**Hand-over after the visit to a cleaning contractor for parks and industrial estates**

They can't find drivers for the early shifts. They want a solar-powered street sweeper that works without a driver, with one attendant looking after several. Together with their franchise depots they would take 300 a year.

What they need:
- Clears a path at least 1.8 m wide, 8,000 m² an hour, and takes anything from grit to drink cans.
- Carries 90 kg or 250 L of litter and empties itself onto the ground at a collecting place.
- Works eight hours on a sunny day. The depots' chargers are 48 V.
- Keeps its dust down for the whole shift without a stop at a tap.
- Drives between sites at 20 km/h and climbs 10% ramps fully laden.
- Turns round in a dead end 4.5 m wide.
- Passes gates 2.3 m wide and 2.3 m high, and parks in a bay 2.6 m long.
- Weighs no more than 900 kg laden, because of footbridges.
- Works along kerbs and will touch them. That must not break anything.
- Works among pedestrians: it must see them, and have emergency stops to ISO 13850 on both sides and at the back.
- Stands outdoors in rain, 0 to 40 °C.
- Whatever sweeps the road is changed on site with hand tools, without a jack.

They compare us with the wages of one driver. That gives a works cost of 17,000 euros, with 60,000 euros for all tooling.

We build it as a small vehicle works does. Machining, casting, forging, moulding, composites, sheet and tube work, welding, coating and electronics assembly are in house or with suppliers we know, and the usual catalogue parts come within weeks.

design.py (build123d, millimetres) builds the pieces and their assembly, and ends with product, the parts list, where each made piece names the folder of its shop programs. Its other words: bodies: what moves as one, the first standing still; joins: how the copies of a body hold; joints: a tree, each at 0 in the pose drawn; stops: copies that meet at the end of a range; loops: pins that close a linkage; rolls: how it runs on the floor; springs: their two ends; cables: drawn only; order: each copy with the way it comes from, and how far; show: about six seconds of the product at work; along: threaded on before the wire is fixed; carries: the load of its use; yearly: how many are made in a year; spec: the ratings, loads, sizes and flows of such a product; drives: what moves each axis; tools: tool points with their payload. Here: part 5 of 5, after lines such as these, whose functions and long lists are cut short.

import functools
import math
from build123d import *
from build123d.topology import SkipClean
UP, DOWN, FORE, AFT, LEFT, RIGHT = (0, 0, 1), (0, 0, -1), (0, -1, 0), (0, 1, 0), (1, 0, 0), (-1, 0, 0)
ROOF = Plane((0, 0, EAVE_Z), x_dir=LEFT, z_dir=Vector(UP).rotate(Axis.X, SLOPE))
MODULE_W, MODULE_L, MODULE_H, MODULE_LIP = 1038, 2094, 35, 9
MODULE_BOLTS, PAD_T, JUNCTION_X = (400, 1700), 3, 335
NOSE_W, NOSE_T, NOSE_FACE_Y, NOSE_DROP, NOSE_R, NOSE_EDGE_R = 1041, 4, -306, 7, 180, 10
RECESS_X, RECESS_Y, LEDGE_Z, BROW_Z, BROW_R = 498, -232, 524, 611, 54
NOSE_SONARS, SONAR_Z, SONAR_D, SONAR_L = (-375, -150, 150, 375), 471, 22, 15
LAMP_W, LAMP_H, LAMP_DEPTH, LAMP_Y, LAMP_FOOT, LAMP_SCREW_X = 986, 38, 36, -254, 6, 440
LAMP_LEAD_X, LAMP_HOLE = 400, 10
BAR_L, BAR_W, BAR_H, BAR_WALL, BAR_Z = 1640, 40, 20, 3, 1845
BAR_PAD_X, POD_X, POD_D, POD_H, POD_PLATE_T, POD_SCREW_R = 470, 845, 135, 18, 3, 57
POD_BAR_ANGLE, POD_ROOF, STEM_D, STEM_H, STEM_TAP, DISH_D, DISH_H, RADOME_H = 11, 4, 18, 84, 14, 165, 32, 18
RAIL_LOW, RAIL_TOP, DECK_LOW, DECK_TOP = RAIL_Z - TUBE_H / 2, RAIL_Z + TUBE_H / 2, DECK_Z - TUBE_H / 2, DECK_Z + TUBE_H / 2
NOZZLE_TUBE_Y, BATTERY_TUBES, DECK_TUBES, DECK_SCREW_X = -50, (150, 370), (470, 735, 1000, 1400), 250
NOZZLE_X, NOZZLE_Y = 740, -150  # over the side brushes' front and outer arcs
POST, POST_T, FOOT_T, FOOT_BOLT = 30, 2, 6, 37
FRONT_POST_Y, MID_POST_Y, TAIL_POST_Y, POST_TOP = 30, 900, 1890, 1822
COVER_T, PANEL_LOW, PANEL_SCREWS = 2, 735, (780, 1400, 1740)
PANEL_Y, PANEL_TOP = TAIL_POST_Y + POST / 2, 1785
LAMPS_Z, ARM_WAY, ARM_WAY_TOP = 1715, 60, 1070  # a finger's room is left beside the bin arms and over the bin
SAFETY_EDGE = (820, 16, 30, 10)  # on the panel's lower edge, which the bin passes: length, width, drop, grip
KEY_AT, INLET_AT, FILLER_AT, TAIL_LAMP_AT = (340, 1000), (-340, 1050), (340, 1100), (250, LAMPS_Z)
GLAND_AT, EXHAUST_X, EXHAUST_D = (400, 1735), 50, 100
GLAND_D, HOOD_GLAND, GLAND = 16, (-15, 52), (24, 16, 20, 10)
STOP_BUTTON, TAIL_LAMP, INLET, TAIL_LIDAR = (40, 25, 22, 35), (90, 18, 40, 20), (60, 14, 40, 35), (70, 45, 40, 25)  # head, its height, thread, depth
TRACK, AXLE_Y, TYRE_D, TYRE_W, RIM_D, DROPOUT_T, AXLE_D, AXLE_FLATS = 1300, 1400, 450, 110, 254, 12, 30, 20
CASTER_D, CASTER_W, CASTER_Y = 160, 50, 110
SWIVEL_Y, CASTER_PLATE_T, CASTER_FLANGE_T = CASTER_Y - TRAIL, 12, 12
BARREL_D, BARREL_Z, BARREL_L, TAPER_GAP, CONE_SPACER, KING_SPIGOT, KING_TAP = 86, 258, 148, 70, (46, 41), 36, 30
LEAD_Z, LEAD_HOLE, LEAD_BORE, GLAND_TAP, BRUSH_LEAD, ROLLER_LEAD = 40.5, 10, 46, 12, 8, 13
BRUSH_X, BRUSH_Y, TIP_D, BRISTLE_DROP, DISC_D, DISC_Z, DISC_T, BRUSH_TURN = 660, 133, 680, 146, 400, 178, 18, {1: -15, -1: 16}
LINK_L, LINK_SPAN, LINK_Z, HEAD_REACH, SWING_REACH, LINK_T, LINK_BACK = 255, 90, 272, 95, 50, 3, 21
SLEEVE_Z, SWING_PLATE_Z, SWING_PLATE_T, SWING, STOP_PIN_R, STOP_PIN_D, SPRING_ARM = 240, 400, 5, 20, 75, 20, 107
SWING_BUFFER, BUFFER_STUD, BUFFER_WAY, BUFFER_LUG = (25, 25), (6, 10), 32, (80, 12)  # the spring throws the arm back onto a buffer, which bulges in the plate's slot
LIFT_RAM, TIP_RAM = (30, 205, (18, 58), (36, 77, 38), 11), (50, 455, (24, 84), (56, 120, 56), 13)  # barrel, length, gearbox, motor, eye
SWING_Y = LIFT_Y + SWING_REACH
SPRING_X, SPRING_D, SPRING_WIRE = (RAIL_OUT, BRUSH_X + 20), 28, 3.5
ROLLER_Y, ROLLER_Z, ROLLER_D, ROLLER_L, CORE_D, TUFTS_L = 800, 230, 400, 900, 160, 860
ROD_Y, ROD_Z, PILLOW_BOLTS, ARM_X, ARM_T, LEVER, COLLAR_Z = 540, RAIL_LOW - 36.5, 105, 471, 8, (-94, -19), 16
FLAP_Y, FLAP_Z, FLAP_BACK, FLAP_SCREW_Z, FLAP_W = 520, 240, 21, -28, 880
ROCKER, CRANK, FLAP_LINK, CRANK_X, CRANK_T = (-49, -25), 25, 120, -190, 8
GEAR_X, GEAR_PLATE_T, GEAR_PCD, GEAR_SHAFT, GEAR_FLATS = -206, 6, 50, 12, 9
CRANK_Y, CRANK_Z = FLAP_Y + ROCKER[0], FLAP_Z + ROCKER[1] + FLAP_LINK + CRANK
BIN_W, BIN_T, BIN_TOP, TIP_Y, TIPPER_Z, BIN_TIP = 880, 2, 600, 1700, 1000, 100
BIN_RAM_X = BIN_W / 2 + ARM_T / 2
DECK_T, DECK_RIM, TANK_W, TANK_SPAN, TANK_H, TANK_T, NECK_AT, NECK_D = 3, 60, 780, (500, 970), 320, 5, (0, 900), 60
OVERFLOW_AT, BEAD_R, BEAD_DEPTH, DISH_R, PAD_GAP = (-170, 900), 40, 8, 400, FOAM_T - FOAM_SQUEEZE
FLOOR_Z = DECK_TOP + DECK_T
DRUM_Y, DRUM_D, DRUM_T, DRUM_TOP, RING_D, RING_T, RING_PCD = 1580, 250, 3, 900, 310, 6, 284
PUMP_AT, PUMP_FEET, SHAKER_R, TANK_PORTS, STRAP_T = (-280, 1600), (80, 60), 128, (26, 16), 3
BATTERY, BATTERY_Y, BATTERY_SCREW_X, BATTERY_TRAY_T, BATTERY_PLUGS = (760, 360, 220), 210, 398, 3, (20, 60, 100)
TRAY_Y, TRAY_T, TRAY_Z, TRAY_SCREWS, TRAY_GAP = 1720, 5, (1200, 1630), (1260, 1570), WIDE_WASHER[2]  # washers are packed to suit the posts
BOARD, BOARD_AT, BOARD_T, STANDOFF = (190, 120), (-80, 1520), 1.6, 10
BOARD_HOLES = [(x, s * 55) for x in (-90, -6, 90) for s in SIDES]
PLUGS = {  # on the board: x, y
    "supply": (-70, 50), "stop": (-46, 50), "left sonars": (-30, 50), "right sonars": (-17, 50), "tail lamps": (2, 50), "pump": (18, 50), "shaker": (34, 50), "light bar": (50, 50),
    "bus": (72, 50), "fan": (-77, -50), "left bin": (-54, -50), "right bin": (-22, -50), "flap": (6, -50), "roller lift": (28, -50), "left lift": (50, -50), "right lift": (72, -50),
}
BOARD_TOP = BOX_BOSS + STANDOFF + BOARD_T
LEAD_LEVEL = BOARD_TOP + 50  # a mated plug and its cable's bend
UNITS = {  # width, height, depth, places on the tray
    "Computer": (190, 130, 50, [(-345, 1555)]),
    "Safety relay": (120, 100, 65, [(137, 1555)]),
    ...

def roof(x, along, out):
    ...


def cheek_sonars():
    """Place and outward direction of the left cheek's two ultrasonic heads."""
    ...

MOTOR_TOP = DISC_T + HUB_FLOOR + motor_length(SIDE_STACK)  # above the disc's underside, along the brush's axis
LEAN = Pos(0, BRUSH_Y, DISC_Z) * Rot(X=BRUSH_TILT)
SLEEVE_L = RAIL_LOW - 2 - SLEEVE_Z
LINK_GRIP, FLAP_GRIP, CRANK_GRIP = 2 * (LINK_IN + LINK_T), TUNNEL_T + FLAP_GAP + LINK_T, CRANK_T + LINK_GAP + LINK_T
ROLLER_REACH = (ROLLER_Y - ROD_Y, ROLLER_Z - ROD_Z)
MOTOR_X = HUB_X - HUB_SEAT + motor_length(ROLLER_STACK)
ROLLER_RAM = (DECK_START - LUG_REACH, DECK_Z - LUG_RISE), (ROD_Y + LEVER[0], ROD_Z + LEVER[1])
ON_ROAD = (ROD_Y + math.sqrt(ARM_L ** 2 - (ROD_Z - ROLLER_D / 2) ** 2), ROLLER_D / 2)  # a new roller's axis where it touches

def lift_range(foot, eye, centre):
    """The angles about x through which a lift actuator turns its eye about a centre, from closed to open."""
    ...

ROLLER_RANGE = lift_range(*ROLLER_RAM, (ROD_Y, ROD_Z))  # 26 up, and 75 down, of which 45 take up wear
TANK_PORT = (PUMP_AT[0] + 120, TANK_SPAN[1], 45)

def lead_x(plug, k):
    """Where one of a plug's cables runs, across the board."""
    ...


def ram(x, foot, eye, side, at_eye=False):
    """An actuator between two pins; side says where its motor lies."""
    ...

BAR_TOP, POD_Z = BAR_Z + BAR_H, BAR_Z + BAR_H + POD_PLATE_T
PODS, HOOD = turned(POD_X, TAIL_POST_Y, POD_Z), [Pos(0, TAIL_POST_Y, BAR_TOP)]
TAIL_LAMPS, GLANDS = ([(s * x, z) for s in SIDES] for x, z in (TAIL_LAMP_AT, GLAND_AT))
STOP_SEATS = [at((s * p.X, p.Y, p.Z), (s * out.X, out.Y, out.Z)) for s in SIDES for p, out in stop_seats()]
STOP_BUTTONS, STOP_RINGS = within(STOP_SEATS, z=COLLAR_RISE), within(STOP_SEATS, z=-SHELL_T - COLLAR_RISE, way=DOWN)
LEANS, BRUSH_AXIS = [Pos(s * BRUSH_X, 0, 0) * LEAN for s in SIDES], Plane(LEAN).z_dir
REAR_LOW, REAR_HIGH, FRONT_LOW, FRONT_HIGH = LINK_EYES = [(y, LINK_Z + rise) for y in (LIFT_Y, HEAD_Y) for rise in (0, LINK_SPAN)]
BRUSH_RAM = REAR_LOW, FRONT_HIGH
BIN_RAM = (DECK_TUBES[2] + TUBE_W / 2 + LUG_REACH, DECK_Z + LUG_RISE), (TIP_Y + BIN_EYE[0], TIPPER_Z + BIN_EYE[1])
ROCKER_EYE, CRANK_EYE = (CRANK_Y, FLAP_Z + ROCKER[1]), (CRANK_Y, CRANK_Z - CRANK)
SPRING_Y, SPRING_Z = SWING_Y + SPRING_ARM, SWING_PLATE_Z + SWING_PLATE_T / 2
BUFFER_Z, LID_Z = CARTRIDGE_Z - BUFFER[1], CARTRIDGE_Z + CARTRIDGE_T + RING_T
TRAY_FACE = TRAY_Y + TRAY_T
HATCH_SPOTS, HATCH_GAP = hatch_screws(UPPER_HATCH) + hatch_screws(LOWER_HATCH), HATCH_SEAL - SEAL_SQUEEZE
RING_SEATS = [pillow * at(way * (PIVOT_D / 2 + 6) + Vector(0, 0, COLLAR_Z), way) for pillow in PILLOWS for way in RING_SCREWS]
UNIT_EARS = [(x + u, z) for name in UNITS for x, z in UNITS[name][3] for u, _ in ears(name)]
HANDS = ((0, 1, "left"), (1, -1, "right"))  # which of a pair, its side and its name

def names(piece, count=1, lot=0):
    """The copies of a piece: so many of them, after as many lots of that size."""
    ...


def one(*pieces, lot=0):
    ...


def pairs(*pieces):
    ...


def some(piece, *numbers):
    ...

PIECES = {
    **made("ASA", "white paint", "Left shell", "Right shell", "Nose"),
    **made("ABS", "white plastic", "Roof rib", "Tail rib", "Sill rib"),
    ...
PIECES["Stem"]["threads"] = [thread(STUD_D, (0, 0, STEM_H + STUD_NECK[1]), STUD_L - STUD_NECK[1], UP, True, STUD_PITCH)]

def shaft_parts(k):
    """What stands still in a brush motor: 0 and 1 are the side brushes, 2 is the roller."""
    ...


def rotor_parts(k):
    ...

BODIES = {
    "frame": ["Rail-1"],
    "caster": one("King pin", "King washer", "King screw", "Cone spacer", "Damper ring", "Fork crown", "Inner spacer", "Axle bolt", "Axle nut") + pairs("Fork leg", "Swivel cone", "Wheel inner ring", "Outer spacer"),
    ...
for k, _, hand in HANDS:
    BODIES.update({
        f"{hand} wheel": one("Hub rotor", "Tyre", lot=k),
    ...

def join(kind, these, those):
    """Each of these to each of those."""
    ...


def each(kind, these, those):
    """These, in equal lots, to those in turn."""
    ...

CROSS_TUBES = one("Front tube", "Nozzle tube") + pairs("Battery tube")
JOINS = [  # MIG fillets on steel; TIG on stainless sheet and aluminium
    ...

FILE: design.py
    *each("press", names("Near outer ring", 4), names("Motor cover", 3) + ["Idler hub-1"]), *each("press", names("Near inner ring", 4), pairs("Brush shaft") + one("Roller shaft", "Idler stub")),
    *each("press", names("Far outer ring", 3), names("Motor cap", 3)), *each("press", names("Far inner ring", 3), pairs("Brush shaft") + ["Roller shaft-1"]),
    *each("press", pairs("Brush stator") + ["Roller stator-1"], pairs("Brush shaft") + ["Roller shaft-1"]),
    *each("glue", pairs("Brush magnets") + ["Roller magnets-1"], pairs("Brush can") + ["Roller can-1"]),
    *each("weld", names("Head cheek", 4), pairs("Head plate")), *each("weld", names("Swing cheek", 4), pairs("Swing sleeve")), *each("weld", pairs("Swing plate"), pairs("Swing sleeve")),
    *each("weld", pairs("Buffer lug"), pairs("Swing plate")),
    *each("press", names("Swing bush", 4), pairs("Swing sleeve")), *each("press", names("Link bush", 16), names("Lift link", 4)),
    *join("weld", one("Motor arm", "Arm stub") + pairs("Roller lever"), ["Torque tube-1"]), *join("weld", one("Motor arm", "Arm stub"), ["Cross rod-1"]),
    *each("press", names("Drive pin", 4), one("Roller hub", "Idler hub")), *each("crimp", names("Door nut", 8), pairs("Tunnel side")),
    *join("weld", one("Throw guide", "Tunnel wall"), pairs("Tunnel side")), ["Mouth seal-1", "Tunnel wall-1", "glue"],
    ["Rocker-1", "Flap carrier-1", "weld"], *each("press", names("Flap bush", 4), one("Flap carrier", "Flap link")),
    *join("weld", one("Bin floor", "Bin top"), pairs("Bin side")), *join("weld", ["Bin top-1"] + pairs("Bin rib"), ["Bin floor-1"]),
    *join("weld", names("Bin rib", 2, 1), ["Bin top-1"]),
    *each("weld", pairs("Bin boss"), pairs("Bin arm")), *each("press", names("Bin bush", 4), some("Bin boss", 1, 2, 1, 2)),
    *join("weld", ["Deck plate-1"] + pairs("Drum ring"), ["Drum-1"]), ["Deck rib-1", "Deck plate-1", "weld"], ["Drum seal-1", "Drum ring-1", "glue"], ["Filter seal-1", "Cartridge-1", "glue"],
    *join("weld", one("Tank inlet", "Tank overflow", "Tank outlet"), ["Tank-1"]),  # spin-welded
    *each("glue", names("Tank pad", 6), pairs("Tank strap")), *join("glue", pairs("Rim pad"), ["Deck plate-1"]),
    *each("weld", names("Foot", 6), one("Front post", "Mid post", "Tail post") + one("Front post", "Mid post", "Tail post", lot=1)),
    *[j for piece in ("Front post", "Mid post", "Tail post") for j in each("weld", pairs(piece), pairs("Rafter"))],
    *join("weld", pairs("Tie"), pairs("Rafter")), *join("weld", some("Tie", 3, 4), pairs("Tail post")),
    *each("crimp", names("Nose nut", 4), pairs("Rafter")), *each("crimp", names("Panel nut", 6), pairs("Tail post")), ["Panel nut-7", "Tie-3", "crimp"],
    *join("crimp", pairs("Bar nut"), ["Tie-4"]), *each("crimp", names("Tray nut", 4), pairs("Tail post")),
    *[j for rib in ("Roof rib", "Tail rib", "Sill rib") for j in each("glue", pairs(rib), one("Left shell", "Right shell"))],  # methacrylate fillets
    *join("glue", one("Upper entry", "Lower entry"), ["Board box-1"]),  # bedded in sealant
    ["Roof seal-1", "Top cover-1", "glue"], ["Hatch seal-1", "Upper hatch-1", "glue"], ["Safety edge-1", "Tail panel-1", "glue"],
    *each("press", names("Insert", 18), [rib for k in (0, 1) for rib in one("Roof rib", "Roof rib", "Tail rib", lot=k)]),  # the knurl cuts into the rib; it is drawn plain
    *each("glue", names("Sonar", 8), one("Left shell", "Right shell", "Nose", "Nose")),  # bedded in sealant, which a wire cuts for a change
    *join("crimp", names("Hatch nut", len(HATCH_SPOTS)), ["Tail panel-1"]), *join("crimp", names("Hood nut", 4), ["Crossbar-1"]), *join("crimp", names("Module nut", 4), ["Module frame-1"]),
    ["Grommet-1", "Hood back-1", "snap"], ["Hood back-1", "Hood-1", "weld"], ["Light lens-1", "Light bar-1", "glue"],
    *join("glue", one("Module cells", "Module frame"), ["Module laminate-1"]),
]


def hinge(name, on, moves, point, axis=LEFT, **more):
    return {"name": name, "type": "hinge", "on": on, "moves": moves, "at": list(point), "axis": list(axis), **more}


def swung(point, centre, angle):
    return Vector(0, *centre) + (Vector(0, *point) - Vector(0, *centre)).rotate(Axis.X, angle)


def actuator(name, base, load, x, foot, eye, centre, angles):
    """The joints and the loop of an actuator that turns its load about a centre."""
    line = Vector(0, *eye) - Vector(0, *foot)
    strokes = sorted((swung(eye, centre, angle) - Vector(0, *foot)).length - line.length for angle in angles)
    return ([hinge(f"{name} tilt", base, f"{name} ram", (x, *foot), range=[-25, 25]),
             {"name": f"{name} stroke", "type": "slide", "on": f"{name} ram", "moves": f"{name} rod", "at": [x, *eye], "axis": list(line.normalized()), "range": strokes}],
            {"between": [f"{name} rod", load], "at": [x, *eye], "axis": list(LEFT)})


def drive(joint, fixed, moving, rated, peak, speed, **more):
    return {"joint": joint, "by": [fixed, moving], "rated": rated, "peak": peak, "speed": speed, **more}


def link_angle(rise):
    return round(math.degrees(math.asin(rise / LINK_L)), 1)


def arm_angle(rise):
    return round(math.degrees(math.asin((ROLLER_REACH[1] + rise) / math.hypot(*ROLLER_REACH)) - math.atan2(*ROLLER_REACH[::-1])), 1)


BRUSH_STROKE = lift_range(*BRUSH_RAM, REAR_HIGH)
LIFT_RANGE = sorted(-angle for angle in BRUSH_STROKE)  # 32 up, and 84 down, of which 75 take up wear and a gutter's fall
TIP_Z = (LEAN * Pos(0, -TIP_D / 2, -BRISTLE_DROP)).position.Z
RAMS = [actuator("roller", "frame", "roller arms", 0, *ROLLER_RAM, (ROD_Y, ROD_Z), ROLLER_RANGE)]
JOINTS = [
    hinge("swivel", "frame", "caster", (0, SWIVEL_Y, BARREL_Z), UP),
    hinge("front wheel", "caster", "front wheel", (0, CASTER_Y, CASTER_D / 2)),
    hinge("roller lift", "frame", "roller arms", (0, ROD_Y, ROD_Z), range=ROLLER_RANGE),
    hinge("roller", "roller arms", "roller", (0, ROLLER_Y, ROLLER_Z), RIGHT),
    hinge("flap crank", "frame", "crank", (CRANK_X, CRANK_Y, CRANK_Z)),
    hinge("flap link", "crank", "flap link", (CRANK_X, *CRANK_EYE)),
    hinge("flap", "frame", "flap", (0, FLAP_Y, FLAP_Z), RIGHT),
    hinge("bin", "frame", "bin", (0, TIP_Y, TIPPER_Z), range=[0, BIN_TIP]),
    hinge("fan", "frame", "impeller", (0, DRUM_Y, LID_Z + 115), UP),
]

LOOPS = [{"between": ["flap link", "flap"], "at": [CRANK_X, *ROCKER_EYE], "axis": list(LEFT)}]
DRIVES = [  # an actuator has no brake: its lead screw locks itself
    drive("roller lift", "Lift ram-3", "Lift rod-3", 135, 135, 8, brake=True),  # 1500 N on a lever of 90 at the least
    drive("roller", "Roller stator-1", "Roller magnets-1", 30, 40, 2400),  # the driver's 40 A set the peak
    drive("flap crank", "Gearmotor-1", "Gearmotor shaft-1", 10, 10, 180),
    drive("bin", "Bin ram-1", "Bin rod-1", 1520, 1520, 3.3, brake=True),  # both actuators, 6000 N each and 127 from the axis at the least; the left one is named
    drive("fan", "Fan housing-1", "Impeller-1", 0.4, 0.4, 21000),
]
STOPS_AT, SPRINGS = [], []
for k, s, hand in HANDS:
    x = s * BRUSH_X
    JOINTS += [
        hinge(f"{hand} wheel", "frame", f"{hand} wheel", (s * TRACK / 2, AXLE_Y, TYRE_D / 2)),
        hinge(f"{hand} swing", "frame", f"{hand} swing", (x, SWING_Y, SLEEVE_Z + SLEEVE_L / 2), (0, 0, -s), range=[0, SWING]),
        hinge(f"{hand} brush lift", f"{hand} swing", f"{hand} lower link", (x, *REAR_LOW), RIGHT, range=LIFT_RANGE),
        hinge(f"{hand} head", f"{hand} lower link", f"{hand} head", (x, *FRONT_LOW), range=LIFT_RANGE),
        hinge(f"{hand} upper link", f"{hand} swing", f"{hand} upper link", (x, *REAR_HIGH), RIGHT, range=LIFT_RANGE),
        hinge(f"{hand} brush", f"{hand} head", f"{hand} brush", (LEANS[k] * Pos(0, 0, MOTOR_TOP / 2)).position, BRUSH_AXIS * -s),
    ]
    LOOPS.append({"between": [f"{hand} upper link", f"{hand} head"], "at": [x, *FRONT_HIGH], "axis": list(LEFT)})
    RAMS += [actuator(f"{hand} lift", f"{hand} swing", f"{hand} head", x, *BRUSH_RAM, REAR_HIGH, BRUSH_STROKE),
             actuator(f"{hand} bin", "frame", "bin", s * BIN_RAM_X, *BIN_RAM, (TIP_Y, TIPPER_Z), (0, BIN_TIP))]
    DRIVES += [drive(f"{hand} wheel", *one("Hub stator", "Hub rotor", lot=k), 120, 250, 1700, brake=True),  # rated to 13 km/h: a 12 % grade when laden; faster at constant power
               drive(f"{hand} brush lift", *one("Lift ram", "Lift rod", lot=k), 120, 120, 10, brake=True),  # 1500 N, 80 from the link's pivot at the least
               drive(f"{hand} brush", *one("Brush stator", "Brush magnets", lot=k), 13, 26, 780)]
    STOPS_AT += [{"joint": f"{hand} swing", "at": angle, "between": one(piece, "Stop pin", lot=k)} for angle, piece in ((0, "Swing buffer"), (SWING, "Swing plate"))]
    SPRINGS.append({"copy": f"Spring-{k + 1}", "from": ["frame", [s * SPRING_X[0], SPRING_Y, SPRING_Z]], "to": [f"{hand} swing", [s * SPRING_X[1], SPRING_Y, SPRING_Z]]})
JOINTS += [joint for joints, _ in RAMS for joint in joints]
LOOPS += [loop for _, loop in RAMS]


# ---- Cables and hoses

LOOM_Y, LOOM_Z, HOSE_Z, POLES = 1838, 1135, 1175, ("red plastic", "black rubber")


def cable(d, *way, finish="black rubber"):
    """A cable along straight runs with round bends; a body's name says what carries the points after it."""
    body, points = "frame", []
    for p in way:
        body = p if isinstance(p, str) else body
        if not isinstance(p, str) and not (points and (Vector(p) - points[-1][1]).length < 1):
            points.append((body, Vector(p)))
    legs = [b - a for (_, a), (_, b) in zip(points, points[1:])]
    through = [(*points[0], legs[0])]
    for k, ((body, corner), a, b) in enumerate(zip(points[1:], legs, legs[1:])):
        room = min(a.length * (0.95 if k == 0 else 0.49), b.length * (0.95 if k == len(legs) - 2 else 0.49))
        back = min(room, max(4 * d * math.tan(math.radians(a.get_angle(b) / 2)), 2 * d))
        through += [(body, corner - a.normalized() * back, a), (body, corner + b.normalized() * back, b)]
    through.append((*points[-1], legs[-1]))
    return {"d": d, "finish": finish, "through": [[body, [round(v, 1) for v in p], [round(v, 3) for v in leg.normalized()]] for body, p, leg in through]}


def socket(name, across=0, k=0):
    """From a unit's socket out to the loom."""
    (_, high, depth, places) = UNITS[name]
    x, z = places[k][0] + across, places[k][1] - high / 2 + 15
    return [(x, TRAY_FACE + depth + 6, z), (x, LOOM_Y, z)]


def header(plug, k=0):
    """From a plug on the board through its box's cable entry out to the loom."""
    up, level = PLUGS[plug][1], TRAY_FACE + LEAD_LEVEL
    x, z = BOARD_AT[0] - lead_x(plug, k), BOARD_AT[1] + up
    turn_z, loom_z = (z + 80, z + 80) if up > 0 else (z - 75, z - 150)
    return [(x, TRAY_FACE + BOARD_TOP, z), (x, level, z), (x, level, turn_z), (x, LOOM_Y, loom_z)]


def panel_socket(spot, size):
    return [(spot[0], PANEL_Y + COVER_T - size[3], spot[1]), (spot[0], LOOM_Y, spot[1])]


def jumper(d, start, end, finish="black rubber"):
    return cable(d, *start, *end[::-1], finish=finish)


def pair(d, name, across, end, pitch=16):
    """A plus and a minus core from neighbouring terminals of a unit."""
    return [jumper(d, socket(name, across - pitch * k), end(k), finish) for k, finish in enumerate(POLES)]


def relay(terminal):
    return socket("Safety relay", 7 * (terminal - 7))


def dropped(start, z=LOOM_Z):
    return [*start, (start[-1][0], LOOM_Y, z)]


def lane(start, x, z, y):
    """From the loom out past the tail post, down, and forward outside the rail."""
    return [*dropped(start), (x, LOOM_Y, LOOM_Z), (x, LOOM_Y, z), (x, y, z)]


def to_hub(d, start, x, z, aft):
    return cable(d, *lane(start, x, z, AXLE_Y + aft), (x, AXLE_Y + aft, TYRE_D / 2 + math.sqrt(75 ** 2 - aft ** 2)))


def ram_lead(place, size, side, stand_off):
    diameter, _, offset = size[3]
    return [(place * Pos(side * (diameter / 2 + gap), -offset, size[2][1] + 20)).position for gap in (stand_off, 0)]


def grommet(s, dx, dz):
    x, z = s * GLAND_AT[0] + dx, GLAND_AT[1] + dz
    return [(x, PANEL_Y + 50, BAR_Z + 8), (x, PANEL_Y + 50, z), (x, LOOM_Y, z)]


BATTERY_SOCKETS = [(BATTERY[0] / 2 + 18, BATTERY_Y + y, RAIL_TOP + BATTERY_TRAY_T + 150) for y in BATTERY_PLUGS]
SONAR_BACK, LIDAR_LEAD, PUMP_PORT = NOSE_FACE_Y + SONAR_L, (HOOD_GLAND[0], TAIL_POST_Y + 24, BAR_TOP + HOOD_GLAND[1]), (PUMP_AT[1] - 65, FLOOR_Z + 45)
DRIVERS = [(name, k) for name in ("Brush driver", "Roller driver", "Wheel driver") for k in range(len(UNITS[name][3]))]
LAMP_LEAD = LEDGE_Z + LAMP_FOOT + LAMP_H / 2

# Rails
#   48 V, 200 A fused: battery -> fuse box (35 mm2). The key switch wakes the battery. Live ways: converter 30 A (6 mm2), solar charger 15 A (2.5 mm2), charging inlet 40 A (10 mm2).
#   48 V drives, 250 A for seconds: fuse box -> two contactors in series -> the fuse box's switched ways: two wheel drivers (95 A peak each, 16 mm2), the roller driver
#     (40 A peak, 6 mm2) and two brush drivers (9 A peak, 1.5 mm2). Each has its own return to the minus bar; the chassis carries no current.
#   24 V, 40 A: converter -> fuse block (10 mm2) -> computer 5 A, safety relay 5 A, control board 40 A (6 mm2). The third contactor gives the board its switched 24 V for the bridges and the fan.
#   5 V 1 A and 3.3 V: made on the control board, for its microcontroller and the CAN bus.
# Loads
#   Hub motors: three 16 mm2 phases (75 A, 156 A for seconds) and an encoder cable from their drivers; their brake coils are fed by the safety relay.
#     At top speed they generate less than the battery's voltage, so the contactors may open at any speed.
#   Roller motor (3 x 6 mm2) and brush motors (3 x 1 mm2), with Hall sensors and thermistor: their drivers, one cable each, sealed by a gland in the shaft.
#   Two brush lifts and the roller lift with their potentiometers, and the flap motor (3 A peak): the board's four bridge chips.
#   Two bin actuators (8 A peak): its two fused relay bridges, whose shunts weigh the load in the first degrees of a lift. One cable each, with their switches.
#   Fan (7 A), shaker, pump with its valve, light bar and tail lamps: the board's five fused switches. The eight ultrasonic heads: two chains on the board's LIN bus.
#   Lidars, cameras and antennas: computer. Battery management, board and drivers share its CAN bus.
#   Any of the four stop buttons, the switching edge over the bin or the computer's watchdog drops the safety relay. It opens the three contactors, sets all five drivers
#     to safe torque off and lets the wheel brakes close by their springs; it doesn't reset while a contactor sticks.
# Power runs in red and black single cores; the other black cables have all the cores that their loads need. Plugs, ties, hose clips and the tee behind the pump are left out
CABLES = [
    *[cable(12, *lane(socket("Fuse box", across), x, end[2], end[1]), end, finish=finish) for across, x, end, finish in zip((178, 106), (562, 546), BATTERY_SOCKETS, POLES)],
    cable(5, *lane(socket("Computer", 80), 575, BATTERY_SOCKETS[2][2], BATTERY_SOCKETS[2][1]), BATTERY_SOCKETS[2]),
    cable(4, *lane([*panel_socket(KEY_AT, STOP_BUTTON), (KEY_AT[0] - 40, LOOM_Y, KEY_AT[1] + 40)], 581, BATTERY_SOCKETS[2][2] - 6, BATTERY_SOCKETS[2][1]), Vector(BATTERY_SOCKETS[2]) - (0, 0, 6)),
    jumper(12, socket("Fuse box", 154), socket("Contactor", 16, 1), POLES[0]),
    jumper(12, socket("Contactor", -16, 1), socket("Contactor", 16), POLES[0]),
    jumper(12, socket("Contactor", -16), socket("Fuse box", 130), POLES[0]),
    *pair(7, "Fuse box", 4, lambda k: panel_socket((INLET_AT[0] + 8 - 16 * k, INLET_AT[1]), INLET)),
    *pair(6, "Fuse box", -28, lambda k: socket("Converter", -44 - 16 * k)),
    *pair(6, "Fuse box", -60, lambda k: socket("Roller driver", 50 - 16 * k)),
    *pair(7, "Converter", 60, lambda k: socket("Fuse block", -34 - 16 * k)),
    *pair(6, "Fuse block", 16, lambda k: header("supply", k)),
    *[jumper(6, socket("Contactor", 16 * s, 2), header("stop", k), POLES[0]) for k, s, _ in HANDS],
    jumper(8, socket("Fuse box", -100), socket("Solar charger", -60)),
    *[jumper(8, socket("Fuse box", -124 - 24 * k), socket("Brush driver", -35, k)) for k in (0, 1)],
    jumper(6, socket("Fuse block", 50), socket("Computer", 60)),
    jumper(6, socket("Fuse block", 34), relay(0)),
    jumper(4, socket("Computer", 70), relay(1)),
    *[jumper(4, relay(2 + k), socket("Contactor", 0, k)) for k in range(3)],
    *[jumper(4, relay(5 + n), socket(name, -12, k)) for n, (name, k) in enumerate(DRIVERS)],
    *[jumper(4, socket("Computer", -20), socket(name, 0, k)) for name, k in DRIVERS],
    cable(4, *dropped(relay(10)), (380, LOOM_Y, LOOM_Z), (380, LOOM_Y, PANEL_LOW + 3), (380, PANEL_Y + (COVER_T - SAFETY_EDGE[1]) / 2, PANEL_LOW + 3)),
    jumper(4, socket("Computer", 40), header("bus")),
    jumper(6, socket("Computer", 20), panel_socket((0, LAMPS_Z), TAIL_LIDAR)),
    cable(6, LIDAR_LEAD, (LIDAR_LEAD[0], PANEL_Y + 50, LIDAR_LEAD[2]), (LIDAR_LEAD[0], PANEL_Y + 50, BAR_Z + 8), *grommet(-1, 2.7, 0), *socket("Computer", 0)[::-1]),
    cable(ROLLER_LEAD, *lane(socket("Roller driver", -45), 546, 500, 920), (640, 860, 470), (MOTOR_X + 75, ROLLER_Y, 340), "roller arms", (MOTOR_X + 75, ROLLER_Y, ROLLER_Z), (MOTOR_X - LEAD_Z, ROLLER_Y, ROLLER_Z)),
    cable(6, *lane(header("roller lift"), -546, 557, 420), (-150, 420, 557), "roller ram", *ram_lead(ram(0, *ROLLER_RAM, 1), LIFT_RAM, -1, 60)),
    cable(6, *lane(header("flap"), -546, 500, 350), (-546, 350, CRANK_Z + 24), (GEAR_X - 56, 350, CRANK_Z + 24)),
    cable(5, *lane(header("light bar"), 560, LAMP_LEAD + 12, -100), (LAMP_LEAD_X, -100, LAMP_LEAD), (LAMP_LEAD_X, LAMP_Y + LAMP_DEPTH / 2, LAMP_LEAD)),
    cable(6, *dropped(header("fan"), LID_Z + 135), (header("fan")[0][0], DRUM_Y + 45, LID_Z + 135)),
    cable(4, *dropped(header("shaker")), (-SHAKER_R, DRUM_Y + 150, LOOM_Z), (-SHAKER_R, DRUM_Y + 100, LID_Z + 18), (-SHAKER_R, DRUM_Y + 20, LID_Z + 18)),
    cable(5, *dropped(header("pump")), (PUMP_AT[0], PUMP_AT[1] + 40, LOOM_Z), (PUMP_AT[0], PUMP_AT[1] + 40, FLOOR_Z + 71)),
    cable(24, panel_socket(FILLER_AT, INLET)[0], (FILLER_AT[0], 1700, FILLER_AT[1]), (FILLER_AT[0], 1500, HOSE_Z), (FILLER_AT[0], NECK_AT[1], HOSE_Z), (*NECK_AT, HOSE_Z), (*NECK_AT, FLOOR_Z + TANK_H + 63),
          finish="blue plastic"),
    cable(24, (*OVERFLOW_AT, FLOOR_Z + TANK_H + 28), (*OVERFLOW_AT, LOOM_Z), (-430, OVERFLOW_AT[1], LOOM_Z), (-430, OVERFLOW_AT[1], DECK_LOW), finish="blue plastic"),  # open: it vents the tank
    cable(12, (TANK_PORT[0], TANK_PORT[1] + 28, PUMP_PORT[1]), (TANK_PORT[0], *PUMP_PORT), (PUMP_AT[0] + 80, *PUMP_PORT), finish="blue plastic"),
]
for k, s, hand in HANDS:
    x, pod, box = s * BRUSH_X, PODS[k], s * JUNCTION_X
    cheek = [[Vector(s * q.X, q.Y, q.Z) for q in (p - out * SONAR_L, p - out * 60)] for p, out in cheek_sonars()]
    nose = [[(s * abs(u), SONAR_BACK, SONAR_Z), (s * abs(u), SONAR_BACK + 12, SONAR_Z)] for u in NOSE_SONARS[:2]]
    flank_stop, tail_stop = ([(button * Pos(0, 0, -STOP_BUTTON[3] - gap)).position for gap in (40, 0)] for button in STOP_BUTTONS[2 * k:2 * k + 2])
    CABLES += [
        cable(6, roof(box, MODULE_L / 2, -24), roof(box, MODULE_L / 2, -70), roof(box, 1860, -90), (box, TRAY_Y - 20, TRAY_Z[1] + 30), (box, LOOM_Y, TRAY_Z[1] + 30), *socket("Solar charger", 30 + 20 * s)[::-1]),
        *pair(9, "Fuse box", 82 - 40 * k, lambda n: socket("Wheel driver", -50 - 20 * n, k), 20),
        *[to_hub(9, socket("Wheel driver", 30 + 20 * n, k), s * 563, 516 + 11 * n, 11 - 11 * n) for n in range(3)],
        to_hub(6, socket("Wheel driver", 12, k), s * 578, 516, 4), to_hub(5, relay(11 + k), s * 578, 524, -4),
        cable(BRUSH_LEAD, *lane(socket("Brush driver", 35, k), s * 578, 500, 760), (x, 640, 500), (x, 500, 500), (x, 400, 570), f"{hand} head",
              *[(LEANS[k] * Pos(s * out, 0, MOTOR_TOP + rise)).position for out, rise in ((60, 150), (0, 40), (0, -LEAD_Z))]),  # it leans away from the rail, under which the motor swings
        cable(6, *lane(header(f"{hand} lift"), s * 560, 484, 470), (s * 560, 430, 400), f"{hand} lift ram", *ram_lead(ram(x, *BRUSH_RAM, -1), LIFT_RAM, s, 60)),
        cable(8, *dropped(header(f"{hand} bin")), (s * 370, LOOM_Y, LOOM_Z), (s * 370, 1180, LOOM_Z), (s * 340, 1180, 900), f"{hand} bin ram", *ram_lead(ram(s * BIN_RAM_X, *BIN_RAM, 1), TIP_RAM, -s, 40)),
        cable(4, *dropped(relay(13 + k)), (s * 546, LOOM_Y, LOOM_Z), *tail_stop),
        cable(4, *tail_stop[::-1], (s * 578, LOOM_Y, LOOM_Z), (s * 578, LOOM_Y, 580), (s * 578, 640, 580), *flank_stop),
        jumper(4, header("tail lamps", 1 - k), panel_socket(TAIL_LAMPS[k], TAIL_LAMP)),
        cable(3, *lane(header(f"{hand} sonars"), s * 546, 512, -140), (nose[0][1][0], -140, 512), (*nose[0][1][:2], 512), *nose[0][::-1]),
        jumper(3, *nose), jumper(3, *cheek),
        cable(3, *cheek[0], (s * 600, -140, 500), (nose[0][1][0], -140, 500), (*nose[0][1][:2], 500), *nose[0][::-1]),
        cable(5, *[(pod * Pos(*p)).position for p in ((-26, 0, POD_H + STEM_H - 10), (-26, 0, 45), (-80, s * 20, 15), (-110, s * 30, -15))], *grommet(s, -3, 0), *socket("Computer", -60 + 10 * k)[::-1]),
        cable(3, *[(pod * Pos(*p)).position for p in ((-10, s * 17, 5), (-30, s * 32, 5), (-30, s * 32, -20))], (s * 640, PANEL_Y + 50, GLAND_AT[1] + 4.2), *grommet(s, 0, 4.2)[1:], *socket("Computer", -80 + 10 * k)[::-1]),
        cable(8, (PUMP_AT[0] - 70, *PUMP_PORT), (-384, *PUMP_PORT), (-384, 1090, 800 + 10 * k), (-408, 1010, 800 + 10 * k), (-408, 450, 800 + 10 * k), (-440, 340, 570 + 10 * k),
              (-440, NOZZLE_TUBE_Y, 570 + 10 * k), (s * 620, NOZZLE_TUBE_Y, 570 + 10 * k), (s * NOZZLE_X, NOZZLE_Y, 550), (s * NOZZLE_X, NOZZLE_Y, RAIL_LOW + POST + 26), finish="blue plastic"),
    ]


# ---- Order of assembly

def put(these, way=None, travel=60):
    return {"put": list(these), **({"from": [round(v, 4) for v in way], "travel": travel} if way else {})}


def led_in(these, *moves):
    """These come in by several straight moves, given from their place outward as (direction, length)."""
    return {"put": list(these), "path": [[round(v * length, 2) for v in way] for way, length in moves]}


def in_turn(these, way, travel=60):
    return [put([name], way, travel) for name in these]


def from_sides(these, travel=60, sense=1):
    """The left half of these from the left and the others from the right; or, with sense -1, all from the middle."""
    half = len(these) // 2
    return [put(these[:half], (sense, 0, 0), travel), put(these[half:], (-sense, 0, 0), travel)]


def group(name, *steps):
    return {"group": name, "steps": list(steps)}


def pin_in(number, way):
    return [put([f"Link pin-{number}"], way, LINK_GRIP + 5), put([f"Clip-{number}"], UP, 20)]


def motor_steps(k, toward):
    """A brush motor, built toward the end that carries the brush."""
    (shaft, stator, gland, *_), (can, magnets, *_), back = shaft_parts(k), rotor_parts(k), -Vector(toward)
    return [group(f"cover {k}", put(one("Motor cover", lot=k)), put(one("Near outer ring", "Near inner ring", lot=k), toward)),
            group(f"rotor {k}", put(one("Motor cap", lot=k)), put(one("Far outer ring", "Far inner ring", lot=k), back), put([can], back), put(names("Cap screw", 6, k), toward),
                  put([magnets], back, 200)),
            group(f"motor {k}", put([shaft]), put([f"@cover {k}"], toward, 200), put([stator], toward, 200), put([f"@rotor {k}"], toward, 200),
                  put(names("Cover screw", 6, k) + [gland], back), *in_turn(one("Shaft washer", "Shaft screw", lot=k), toward))]


def brush_arm_steps(k, s, hand):
    out = (s, 0, 0)
    links = [group(f"link {n}", put(one("Lift link", lot=n)), *from_sides(names("Link bush", 4, n), 10, -1)) for n in (2 * k, 2 * k + 1)]
    return [
        *motor_steps(k, -BRUSH_AXIS), *links,
        group(f"{hand} head", put(one("Head plate", lot=k)), *from_sides(names("Head cheek", 2, k))),
        group(f"{hand} arm", put(one("Swing sleeve", lot=k)), *from_sides(names("Swing cheek", 2, k)), put(one("Swing plate", lot=k), UP), put(one("Buffer lug", lot=k), AFT),
              put(one("Swing bush", lot=2 * k), UP), put(one("Swing bush", lot=2 * k + 1), DOWN), led_in(one("Swing buffer", lot=k), (FORE, BUFFER_STUD[1] + 1), (UP, 60))),
        put([f"@{hand} arm"], DOWN, 200), put(one("Swing pin", lot=k), UP, 230), *in_turn(one("End washer", "End screw", lot=k), DOWN),
        put(one("Spring", lot=k), AFT), put([f"@link {2 * k + 1}"], FORE), *pin_in(4 * k + 2, out), put(one("Lift ram", "Lift rod", lot=k), DOWN, 200),
        put([f"@{hand} head"], FORE, 100), *pin_in(4 * k + 4, out), put([f"@link {2 * k}"], DOWN, 100), *pin_in(4 * k + 1, out), *pin_in(4 * k + 3, out),
        put([f"@motor {k}"], -BRUSH_AXIS), put(names("Flange screw", 4, k), BRUSH_AXIS),
    ]


def pod_steps(k, hand):
    return [group(f"{hand} mast", put(one("Pod", lot=k)), put(one("Stem", lot=k), UP), put(one("Stem screw", lot=k), DOWN), put(one("Antenna", "Radome", lot=k), UP)),
            group(f"{hand} pod", put(one("Pod plate", lot=k)), put(one("Camera", lot=k), UP), put(one("Camera ring", lot=k), DOWN), put([f"@{hand} mast"], UP), put(names("Pod screw", 3, k), DOWN))]


def shell_steps(k, s, hand):
    inside = (-s, 0, 0)
    heads = [put(one("Sonar", lot=2 * k + n), (s * out.X, out.Y, out.Z), 30) for n, (_, out) in enumerate(cheek_sonars())]
    stops = [put(one(piece, lot=lot + n), Plane(STOP_SEATS[n]).z_dir * sense, 45) for n in (2 * k, 2 * k + 1)
             for piece, lot, sense in (("Stop washer", 0, 1), ("Stop button", 0, 1), ("Stop washer", 4, -1), ("Button ring", 0, -1))]
    inserts = names("Insert", 9, k)
    ribs = [group(f"{hand} {rib.lower()}", put(one(rib, lot=k)), put(these, (s, 0, 0))) for rib, these in (("Roof rib", inserts[:6]), ("Tail rib", inserts[6:]))]
    return [*ribs, group(f"{hand} side", put(one(f"{hand.title()} shell")), *in_turn([f"@{hand} roof rib", f"@{hand} tail rib"] + one("Sill rib", lot=k), inside), *heads, *stops),
            put([f"@{hand} side"], (s, 0, 0), 600), put(names("Stay washer", 2, k), DOWN), put(names("Stay screw", 2, k), DOWN),
            *[step for part in ("washer", "screw") for step in (led_in(names(f"Rib {part}", 8, k)[:5] + one(f"Rail {part}", lot=k), (inside, 60), (SKY, 500)),
                                                                led_in(names(f"Rib {part}", 8, k)[5:], (inside, 60), (AFT, 200)))]]


SKY = ROOF.z_dir
ORDER = [
    put(["Rail-1"]), put(CROSS_TUBES, RIGHT), put(["Rail-2"], RIGHT), put(names("Stub post", 6) + pairs("Tipper post"), UP),
    put(["Deck rail-1"], UP), put(names("Deck tube", 4), RIGHT), put(["Deck rail-2"], UP),
    *[step for piece in ("Outrigger", "Nozzle arm", "Sill arm", "Dropout") for step in from_sides(pairs(piece))], put(names("Gusset", 4), DOWN), *from_sides(some("Loom guide", 1, 3, 2, 4)),
    put(names("Stop pin", 3), DOWN), put(pairs("Lug"), FORE), put(some("Lug", 3, 4, 5, 6), AFT),
    put(pairs("Spring lug") + ["Caster plate-1"], DOWN), put(["Gear bracket-1"], AFT),
    *from_sides(names("Rail sleeve", 4)), *from_sides(pairs("Rib sleeve")),
    put(names("Deck nut", 6) + names("Battery nut", 4) + names("Foot nut", 6), UP), put(names("Pillow nut", 4) + names("Stay nut", 4), DOWN),

    group("fork", put(["Fork crown-1"]), put(["King pin-1"], UP), put(pairs("Fork leg"), DOWN), put(["Damper ring-1"], UP, 130)),
    group("front wheel", put(one("Caster centre", "Caster tread")), put(one("Wheel outer ring", "Wheel inner ring"), LEFT), put(["Inner spacer-1"], RIGHT),
          put(one("Wheel outer ring", "Wheel inner ring", lot=1), RIGHT), *from_sides(pairs("Outer spacer"))),
    group("caster", put(["Caster barrel-1"]), put(["Caster flange-1"], UP), put(one("Swivel cup", "Swivel cone"), DOWN), put(["@fork"], DOWN, 130), put(["Cone spacer-1"], UP, 140),
          put(one("Swivel cup", "Swivel cone", lot=1), UP, 80), *in_turn(one("King washer", "King screw"), UP, 80), put(["@front wheel"], DOWN, 120),
          put(["Axle bolt-1"], LEFT, 120), put(["Axle nut-1"], RIGHT)),
    put(["@caster"], DOWN), put(names("Caster washer", 4), DOWN), put(names("Caster bolt", 4), DOWN),
    *[step for k, s, hand in HANDS for step in (group(f"{hand} wheel", put(one("Hub stator", "Hub rotor", lot=k)), {"put": one("Tyre", lot=k), "from": [s, 0, 0], "travel": 130}),
                                                put([f"@{hand} wheel"], (s, 0, 0)), put(one("Hub nut", lot=k), (-s, 0, 0)))],

    group("roller arms", put(["Torque tube-1"]), *from_sides(pairs("Roller lever"), 500), put(["Cross rod-1"], LEFT, 1050), *from_sides(one("Motor arm", "Arm stub"), 80),
          put(one("Pillow block", "Pillow ring"), LEFT), put(one("Pillow block", "Pillow ring", lot=1), RIGHT), *[put(one("Ring screw", lot=n), Plane(seat).z_dir, 20) for n, seat in enumerate(RING_SEATS)]),
    put(["@roller arms"], DOWN, 400), put(names("Pillow bolt", 4), DOWN), put(one("Lift ram", "Lift rod", lot=2), DOWN, 400), *pin_in(9, LEFT), *pin_in(10, LEFT),
    group("flap", put(["Flap carrier-1"]), put(["Rocker-1"], FORE), *from_sides(pairs("Flap bush")), put(["Flap-1"], DOWN, 230), put(["Cross strip-2"], DOWN), put(names("Skirt screw", 4, 3), FORE),
          put(names("Skirt nut", 4, 3), AFT)),
    group("tunnel", put(["Tunnel side-1"]), *in_turn(one("Throw guide", "Tunnel wall") + ["Tunnel side-2"], RIGHT), put(one("Mouth seal", "Rear skirt"), AFT), put(["Cross strip-1"], AFT),
          put(names("Skirt screw", 4, 2), AFT), put(names("Skirt nut", 4, 2), FORE), put(["@flap"], FORE, 80), put(pairs("Flap washer"), FORE, 50), *from_sides(pairs("Flap pin")),
          put(some("Clip", 15, 16), UP, 20), *from_sides(names("Door nut", 8), 20)),
    put(["@tunnel"], DOWN, 550), put(names("Tunnel spacer", 4), UP), *from_sides(names("Tunnel washer", 4)), *from_sides(names("Tunnel screw", 4), 80),
    *from_sides(names("Tunnel nut", 4), 20, -1),
    put(one("Gearmotor", "Gearmotor shaft"), RIGHT), put(names("Gear screw", 3), LEFT), put(["Crank-1"], LEFT), put(["Set screw-1"], UP, 20),
    group("flap link", put(["Flap link-1"]), put(names("Flap bush", 2, 1), RIGHT)), put(["@flap link"], LEFT), put(pairs("Crank pin"), LEFT), put(some("Clip", 17, 18), AFT, 20),
    *motor_steps(2, RIGHT),
    *[group(f"{hand} door", put(one("Tunnel door", lot=k)), *in_turn(one("Side skirt", "Side strip", lot=k), (s, 0, 0), 20), put(names("Skirt screw", 4, k), (s, 0, 0), 20),
            put(names("Skirt nut", 4, k), (-s, 0, 0), 20)) for k, s, hand in HANDS],
    *[group(hub, put(one(hub)), put(one("Drive pin", lot=2 * k), AFT, 30), put(one("Drive pin", lot=2 * k + 1), FORE, 30)) for k, hub in enumerate(("Roller hub", "Idler hub"))],
    group("idler", put(["@Idler hub"]), put(one("Near outer ring", "Near inner ring", lot=3), RIGHT), put(["Idler stub-1"], RIGHT), *in_turn(one("End washer", "End screw", lot=4), LEFT)),
    led_in(["@motor 2"], (RIGHT, 25), (DOWN, 400)), put(names("Flange screw", 4, 2), LEFT, 25), put(["@left door"], DOWN, 450), put(names("Door screw", 4), LEFT, 20),
    put(["@Roller hub"], RIGHT), put(names("Hub screw", 4), RIGHT),
    led_in(one("Roller core", "Roller tufts"), (RIGHT, 24), ((0, ON_ROAD[0] - ROLLER_Y, ON_ROAD[1] - ROLLER_Z), 1), (RIGHT, 1000)),  # as in service: along the road, through the right door
    put(["@idler"], RIGHT), put(["@right door"], RIGHT), put(names("Door screw", 4, 1), RIGHT, 20), put(["Roller arm-1"], RIGHT), put(names("Flange screw", 4, 3) + pairs("Arm bolt"), RIGHT, 25),
    *[step for hand in HANDS for step in brush_arm_steps(*hand)],

    *[group(f"{hand} bin arm", put(one("Bin arm", lot=k)), put(one("Bin boss", lot=k), (s, 0, 0)), put(one("Bin bush", lot=k), (s, 0, 0)), put(one("Bin bush", lot=k + 2), (-s, 0, 0))) for k, s, hand in HANDS],
    group("bin top", put(["Bin top-1"]), put(names("Bin rib", 2, 1), DOWN)),
    group("bin", put(["Bin side-1"]), *in_turn(["Bin floor-1", "@bin top", "Bin side-2"], RIGHT), put(pairs("Bin rib"), DOWN), *from_sides(["@left bin arm", "@right bin arm"]),
          *from_sides(names("Bin bolt", 8), 30, -1), *from_sides(names("Bin nut", 8))),
    put(["@bin"], AFT, 900), *from_sides(pairs("Bin pin"), 90), *from_sides(some("End washer", 3, 4), 30, -1), *from_sides(some("End screw", 3, 4), 30, -1),
    *[step for k, s, _ in HANDS for step in (put(one("Bin ram", "Bin rod", lot=k), UP, 250), *pin_in(11 + 2 * k, (-s, 0, 0)), *pin_in(12 + 2 * k, (-s, 0, 0)))],

    group("deck", put(["Drum-1"]), put(["Deck plate-1"], DOWN, 120), put(["Drum ring-1"], DOWN), put(["Drum ring-2"], UP), put(["Drum seal-1"], DOWN), put(["Deck rib-1"], AFT), put(names("Buffer", 4), UP),
          put(pairs("Rim pad"), UP), put(["Pump-1"], UP, 300), put(names("Pump screw", 4), UP, 20), put(names("Pump nut", 4), DOWN, 20)),
    put(["@deck"], UP, 500), group("tank", put(["Tank-1"]), put(one("Tank inlet", "Tank overflow"), UP), put(["Tank outlet-1"], AFT)), put(["@tank"], UP, 400),
    *[step for k, _, hand in HANDS for step in (group(f"{hand} strap", put(one("Tank strap", lot=k)), put(names("Tank pad", 3, k), LEFT)), put([f"@{hand} strap"], UP, 400))],
    put(names("Deck screw", 6), UP), group("filter", put(["Cartridge-1"]), put(["Filter seal-1"], DOWN, 300)), put(["@filter"], UP, 300), put(["Filter lid-1"], UP), put(names("Lid screw", 4), UP),
    put(one("Fan housing", "Impeller"), UP), put(["Shaker-1"], UP), put(names("Fan screw", 5), UP),
    put(pairs("Nozzle"), DOWN, 100), put(pairs("Nozzle nut"), UP), *in_turn(one("Battery tray", "Battery"), UP, 300), put(names("Battery screw", 4), UP),

    group("upper frame", put(["Rafter-1"]), put(one("Front post", "Mid post"), DOWN), put(["Tail post-1"], AFT), put(names("Tie", 4), RIGHT),
          put(["Rafter-2"], RIGHT), put(one("Front post", "Mid post", "Tail post", lot=1), RIGHT), put(names("Foot", 6), DOWN), *from_sides(names("Post sleeve", 16)),
          put(names("Nose nut", 4), SKY), put(names("Panel nut", 7), AFT), put(pairs("Bar nut"), UP), *from_sides(names("Tray nut", 4), 30, -1)),
    put(["@upper frame"], UP, 800),
    *[led_in(names("Foot bolt", 3, k), (UP, 30), ((s, 0, 0), 300)) for k, s, _ in HANDS],
    group("electronics", put(["Tray-1"]), put([name for piece, size in UNITS.items() for name in names(piece, len(size[3]))] + ["Board box-1"], AFT), put(names("Unit screw", len(UNIT_EARS) + 2), AFT, 100),
          put(["Upper entry-1"], UP, 20), put(["Lower entry-1"], DOWN, 20), put(names("Standoff", len(BOARD_HOLES)), AFT, 100), put(["Board-1"], AFT, 100),
          put(names("Board screw", len(BOARD_HOLES)), AFT, 100), put(["Board cover-1"], AFT), put(names("Box screw", 4), AFT)),
    put(["@electronics"], AFT, 200), put(names("Tray washer", 4), AFT), *from_sides(names("Tray screw", 4), 30, -1),

    *[step for hand in HANDS for step in shell_steps(*hand)],
    group("module", put(one("Module frame", "Module laminate", "Module cells")), put(names("Module nut", 4), -SKY)), put(names("Module pad", 4), SKY), put(["@module"], SKY),
    *[led_in(one("Module bolt", lot=2 * k), (-SKY, 70), ((-s, 0, 0), 60), (-ROOF.y_dir, 550), (FORE, 500)) for k, s, _ in HANDS],  # through the nose's opening
    *[led_in(one("Module bolt", lot=2 * k + 1), (-SKY, 70), (DOWN, 430), ((-s, 0, 0), 60), (AFT, 700)) for k, s, _ in HANDS],  # through the tail
    put(names("Nose spacer", 4), SKY), put(pairs("Lamp spacer"), UP),
    group("nose", put(["Nose-1"]), put(names("Sonar", 4, 1), FORE)), put(["@nose"], SKY, 350), put(names("Nose washer", 4), SKY), put(names("Nose screw", 4), SKY),
    put(one("Light bar", "Light lens"), FORE), put(pairs("Lamp screw"), DOWN, 130),

    group("tail panel", put(["Tail panel-1"]), put(names("Hatch nut", len(HATCH_SPOTS)) + pairs("Tail lamp", "Gland") + one("Key switch", "Charging inlet", "Filler", "Tail lidar"), AFT),
          put(["Button ring-5"] + pairs("Gland ring") + names("Panel ring", 5), FORE), put(["Safety edge-1"], DOWN)),
    group("top cover", put(["Top cover-1"]), put(["Roof seal-1"], -SKY, 20)), put(["@top cover"], UP), put(pairs("Bar pad"), UP),
    *[step for k, _, hand in HANDS for step in pod_steps(k, hand)],
    group("hood", put(["Hood-1"]), put(["Hood back-1"], AFT), put(["Grommet-1"], AFT), put(["Lidar-1"], DOWN, 90), put(pairs("Lidar screw"), UP)),
    group("crossbar", put(["Crossbar-1"]), put(names("Hood nut", 4), UP), *from_sides(pairs("Bar plug")),
          put(["@left pod"], UP), put(["@right pod"], UP), put(names("Long pod screw", 4), DOWN), put(["@hood"], UP), put(names("Hood screw", 4), UP)),
    put(["@crossbar"], UP), put(pairs("Bar screw"), UP, 70), put(["@tail panel"], AFT), put(names("Panel screw", 7), AFT),
    group("hatch", put(["Upper hatch-1"]), put(["Hatch seal-1"], FORE)), put(["@hatch"], AFT), put(["Lower hatch-1"], AFT), put(names("Hatch screw", len(HATCH_SPOTS)), AFT),
    *[put(these, -BRUSH_AXIS) for these in (pairs("Brush hub"), pairs("Brush disc", "Bristles"), names("Brush washer", 8), names("Brush screw", 8))],
]

LOWERED = {"left brush lift": link_angle(-TIP_Z), "right brush lift": link_angle(-TIP_Z), "roller lift": arm_angle(ROLLER_D / 2 - ROLLER_Z)}
RAISED = {"left brush lift": LIFT_RANGE[1], "right brush lift": LIFT_RANGE[1], "roller lift": ROLLER_RANGE[1]}

product = {
    "name": "Solar-powered autonomous street sweeper",
    "yearly": 300,
    "pieces": PIECES,
    "bodies": BODIES,
    "joins": JOINS,
    "joints": JOINTS,
    "loops": LOOPS,
    "stops": STOPS_AT,
    "springs": SPRINGS,
    "drives": DRIVES,
    "tools": [{"on": "Bin floor-1", "at": [0, 1500, 330], "payload_kg": 90}],  # a full load of litter
    "rolls": {"along": list(FORE), "wheels": [["left wheel", "Tyre-1"], ["right wheel", "Tyre-2"], ["front wheel", "Caster tread-1"]]},
    "cables": CABLES,
    "order": ORDER,
    "carries": [{"on": ["Bin floor-1"], "newtons": 900}, {"on": ["Tank-1"], "newtons": 1000}],  # litter and water
    "show": [
        {"move": LOWERED, "seconds": 0.8},
        {"move": {"roll": 900, "left brush": 720, "right brush": 720, "roller": 1080, "flap crank": 360, "fan": 2160}, "seconds": 2.6, "steady": True},
        {"move": {"left swing": SWING, "right swing": SWING}, "seconds": 0.5},  # the brushes give way to a kerb
        {"move": {"left swing": 0, "right swing": 0, **RAISED}, "seconds": 0.6},
        {"move": {"bin": BIN_TIP}, "seconds": 1.2},
        {"move": {"bin": 0}, "seconds": 1},
    ],
    "spec": {
        "grams": 530000,
        "volts": 48,
        "run_hours": 8,
        "flows": [{"of": "water", "bar": 0.05, "in": [*NECK_AT, FLOOR_Z + TANK_H + 55], "out": [TANK_PORT[0], TANK_PORT[1] + 20, PUMP_PORT[1]], "bore": 8}],
    },
}
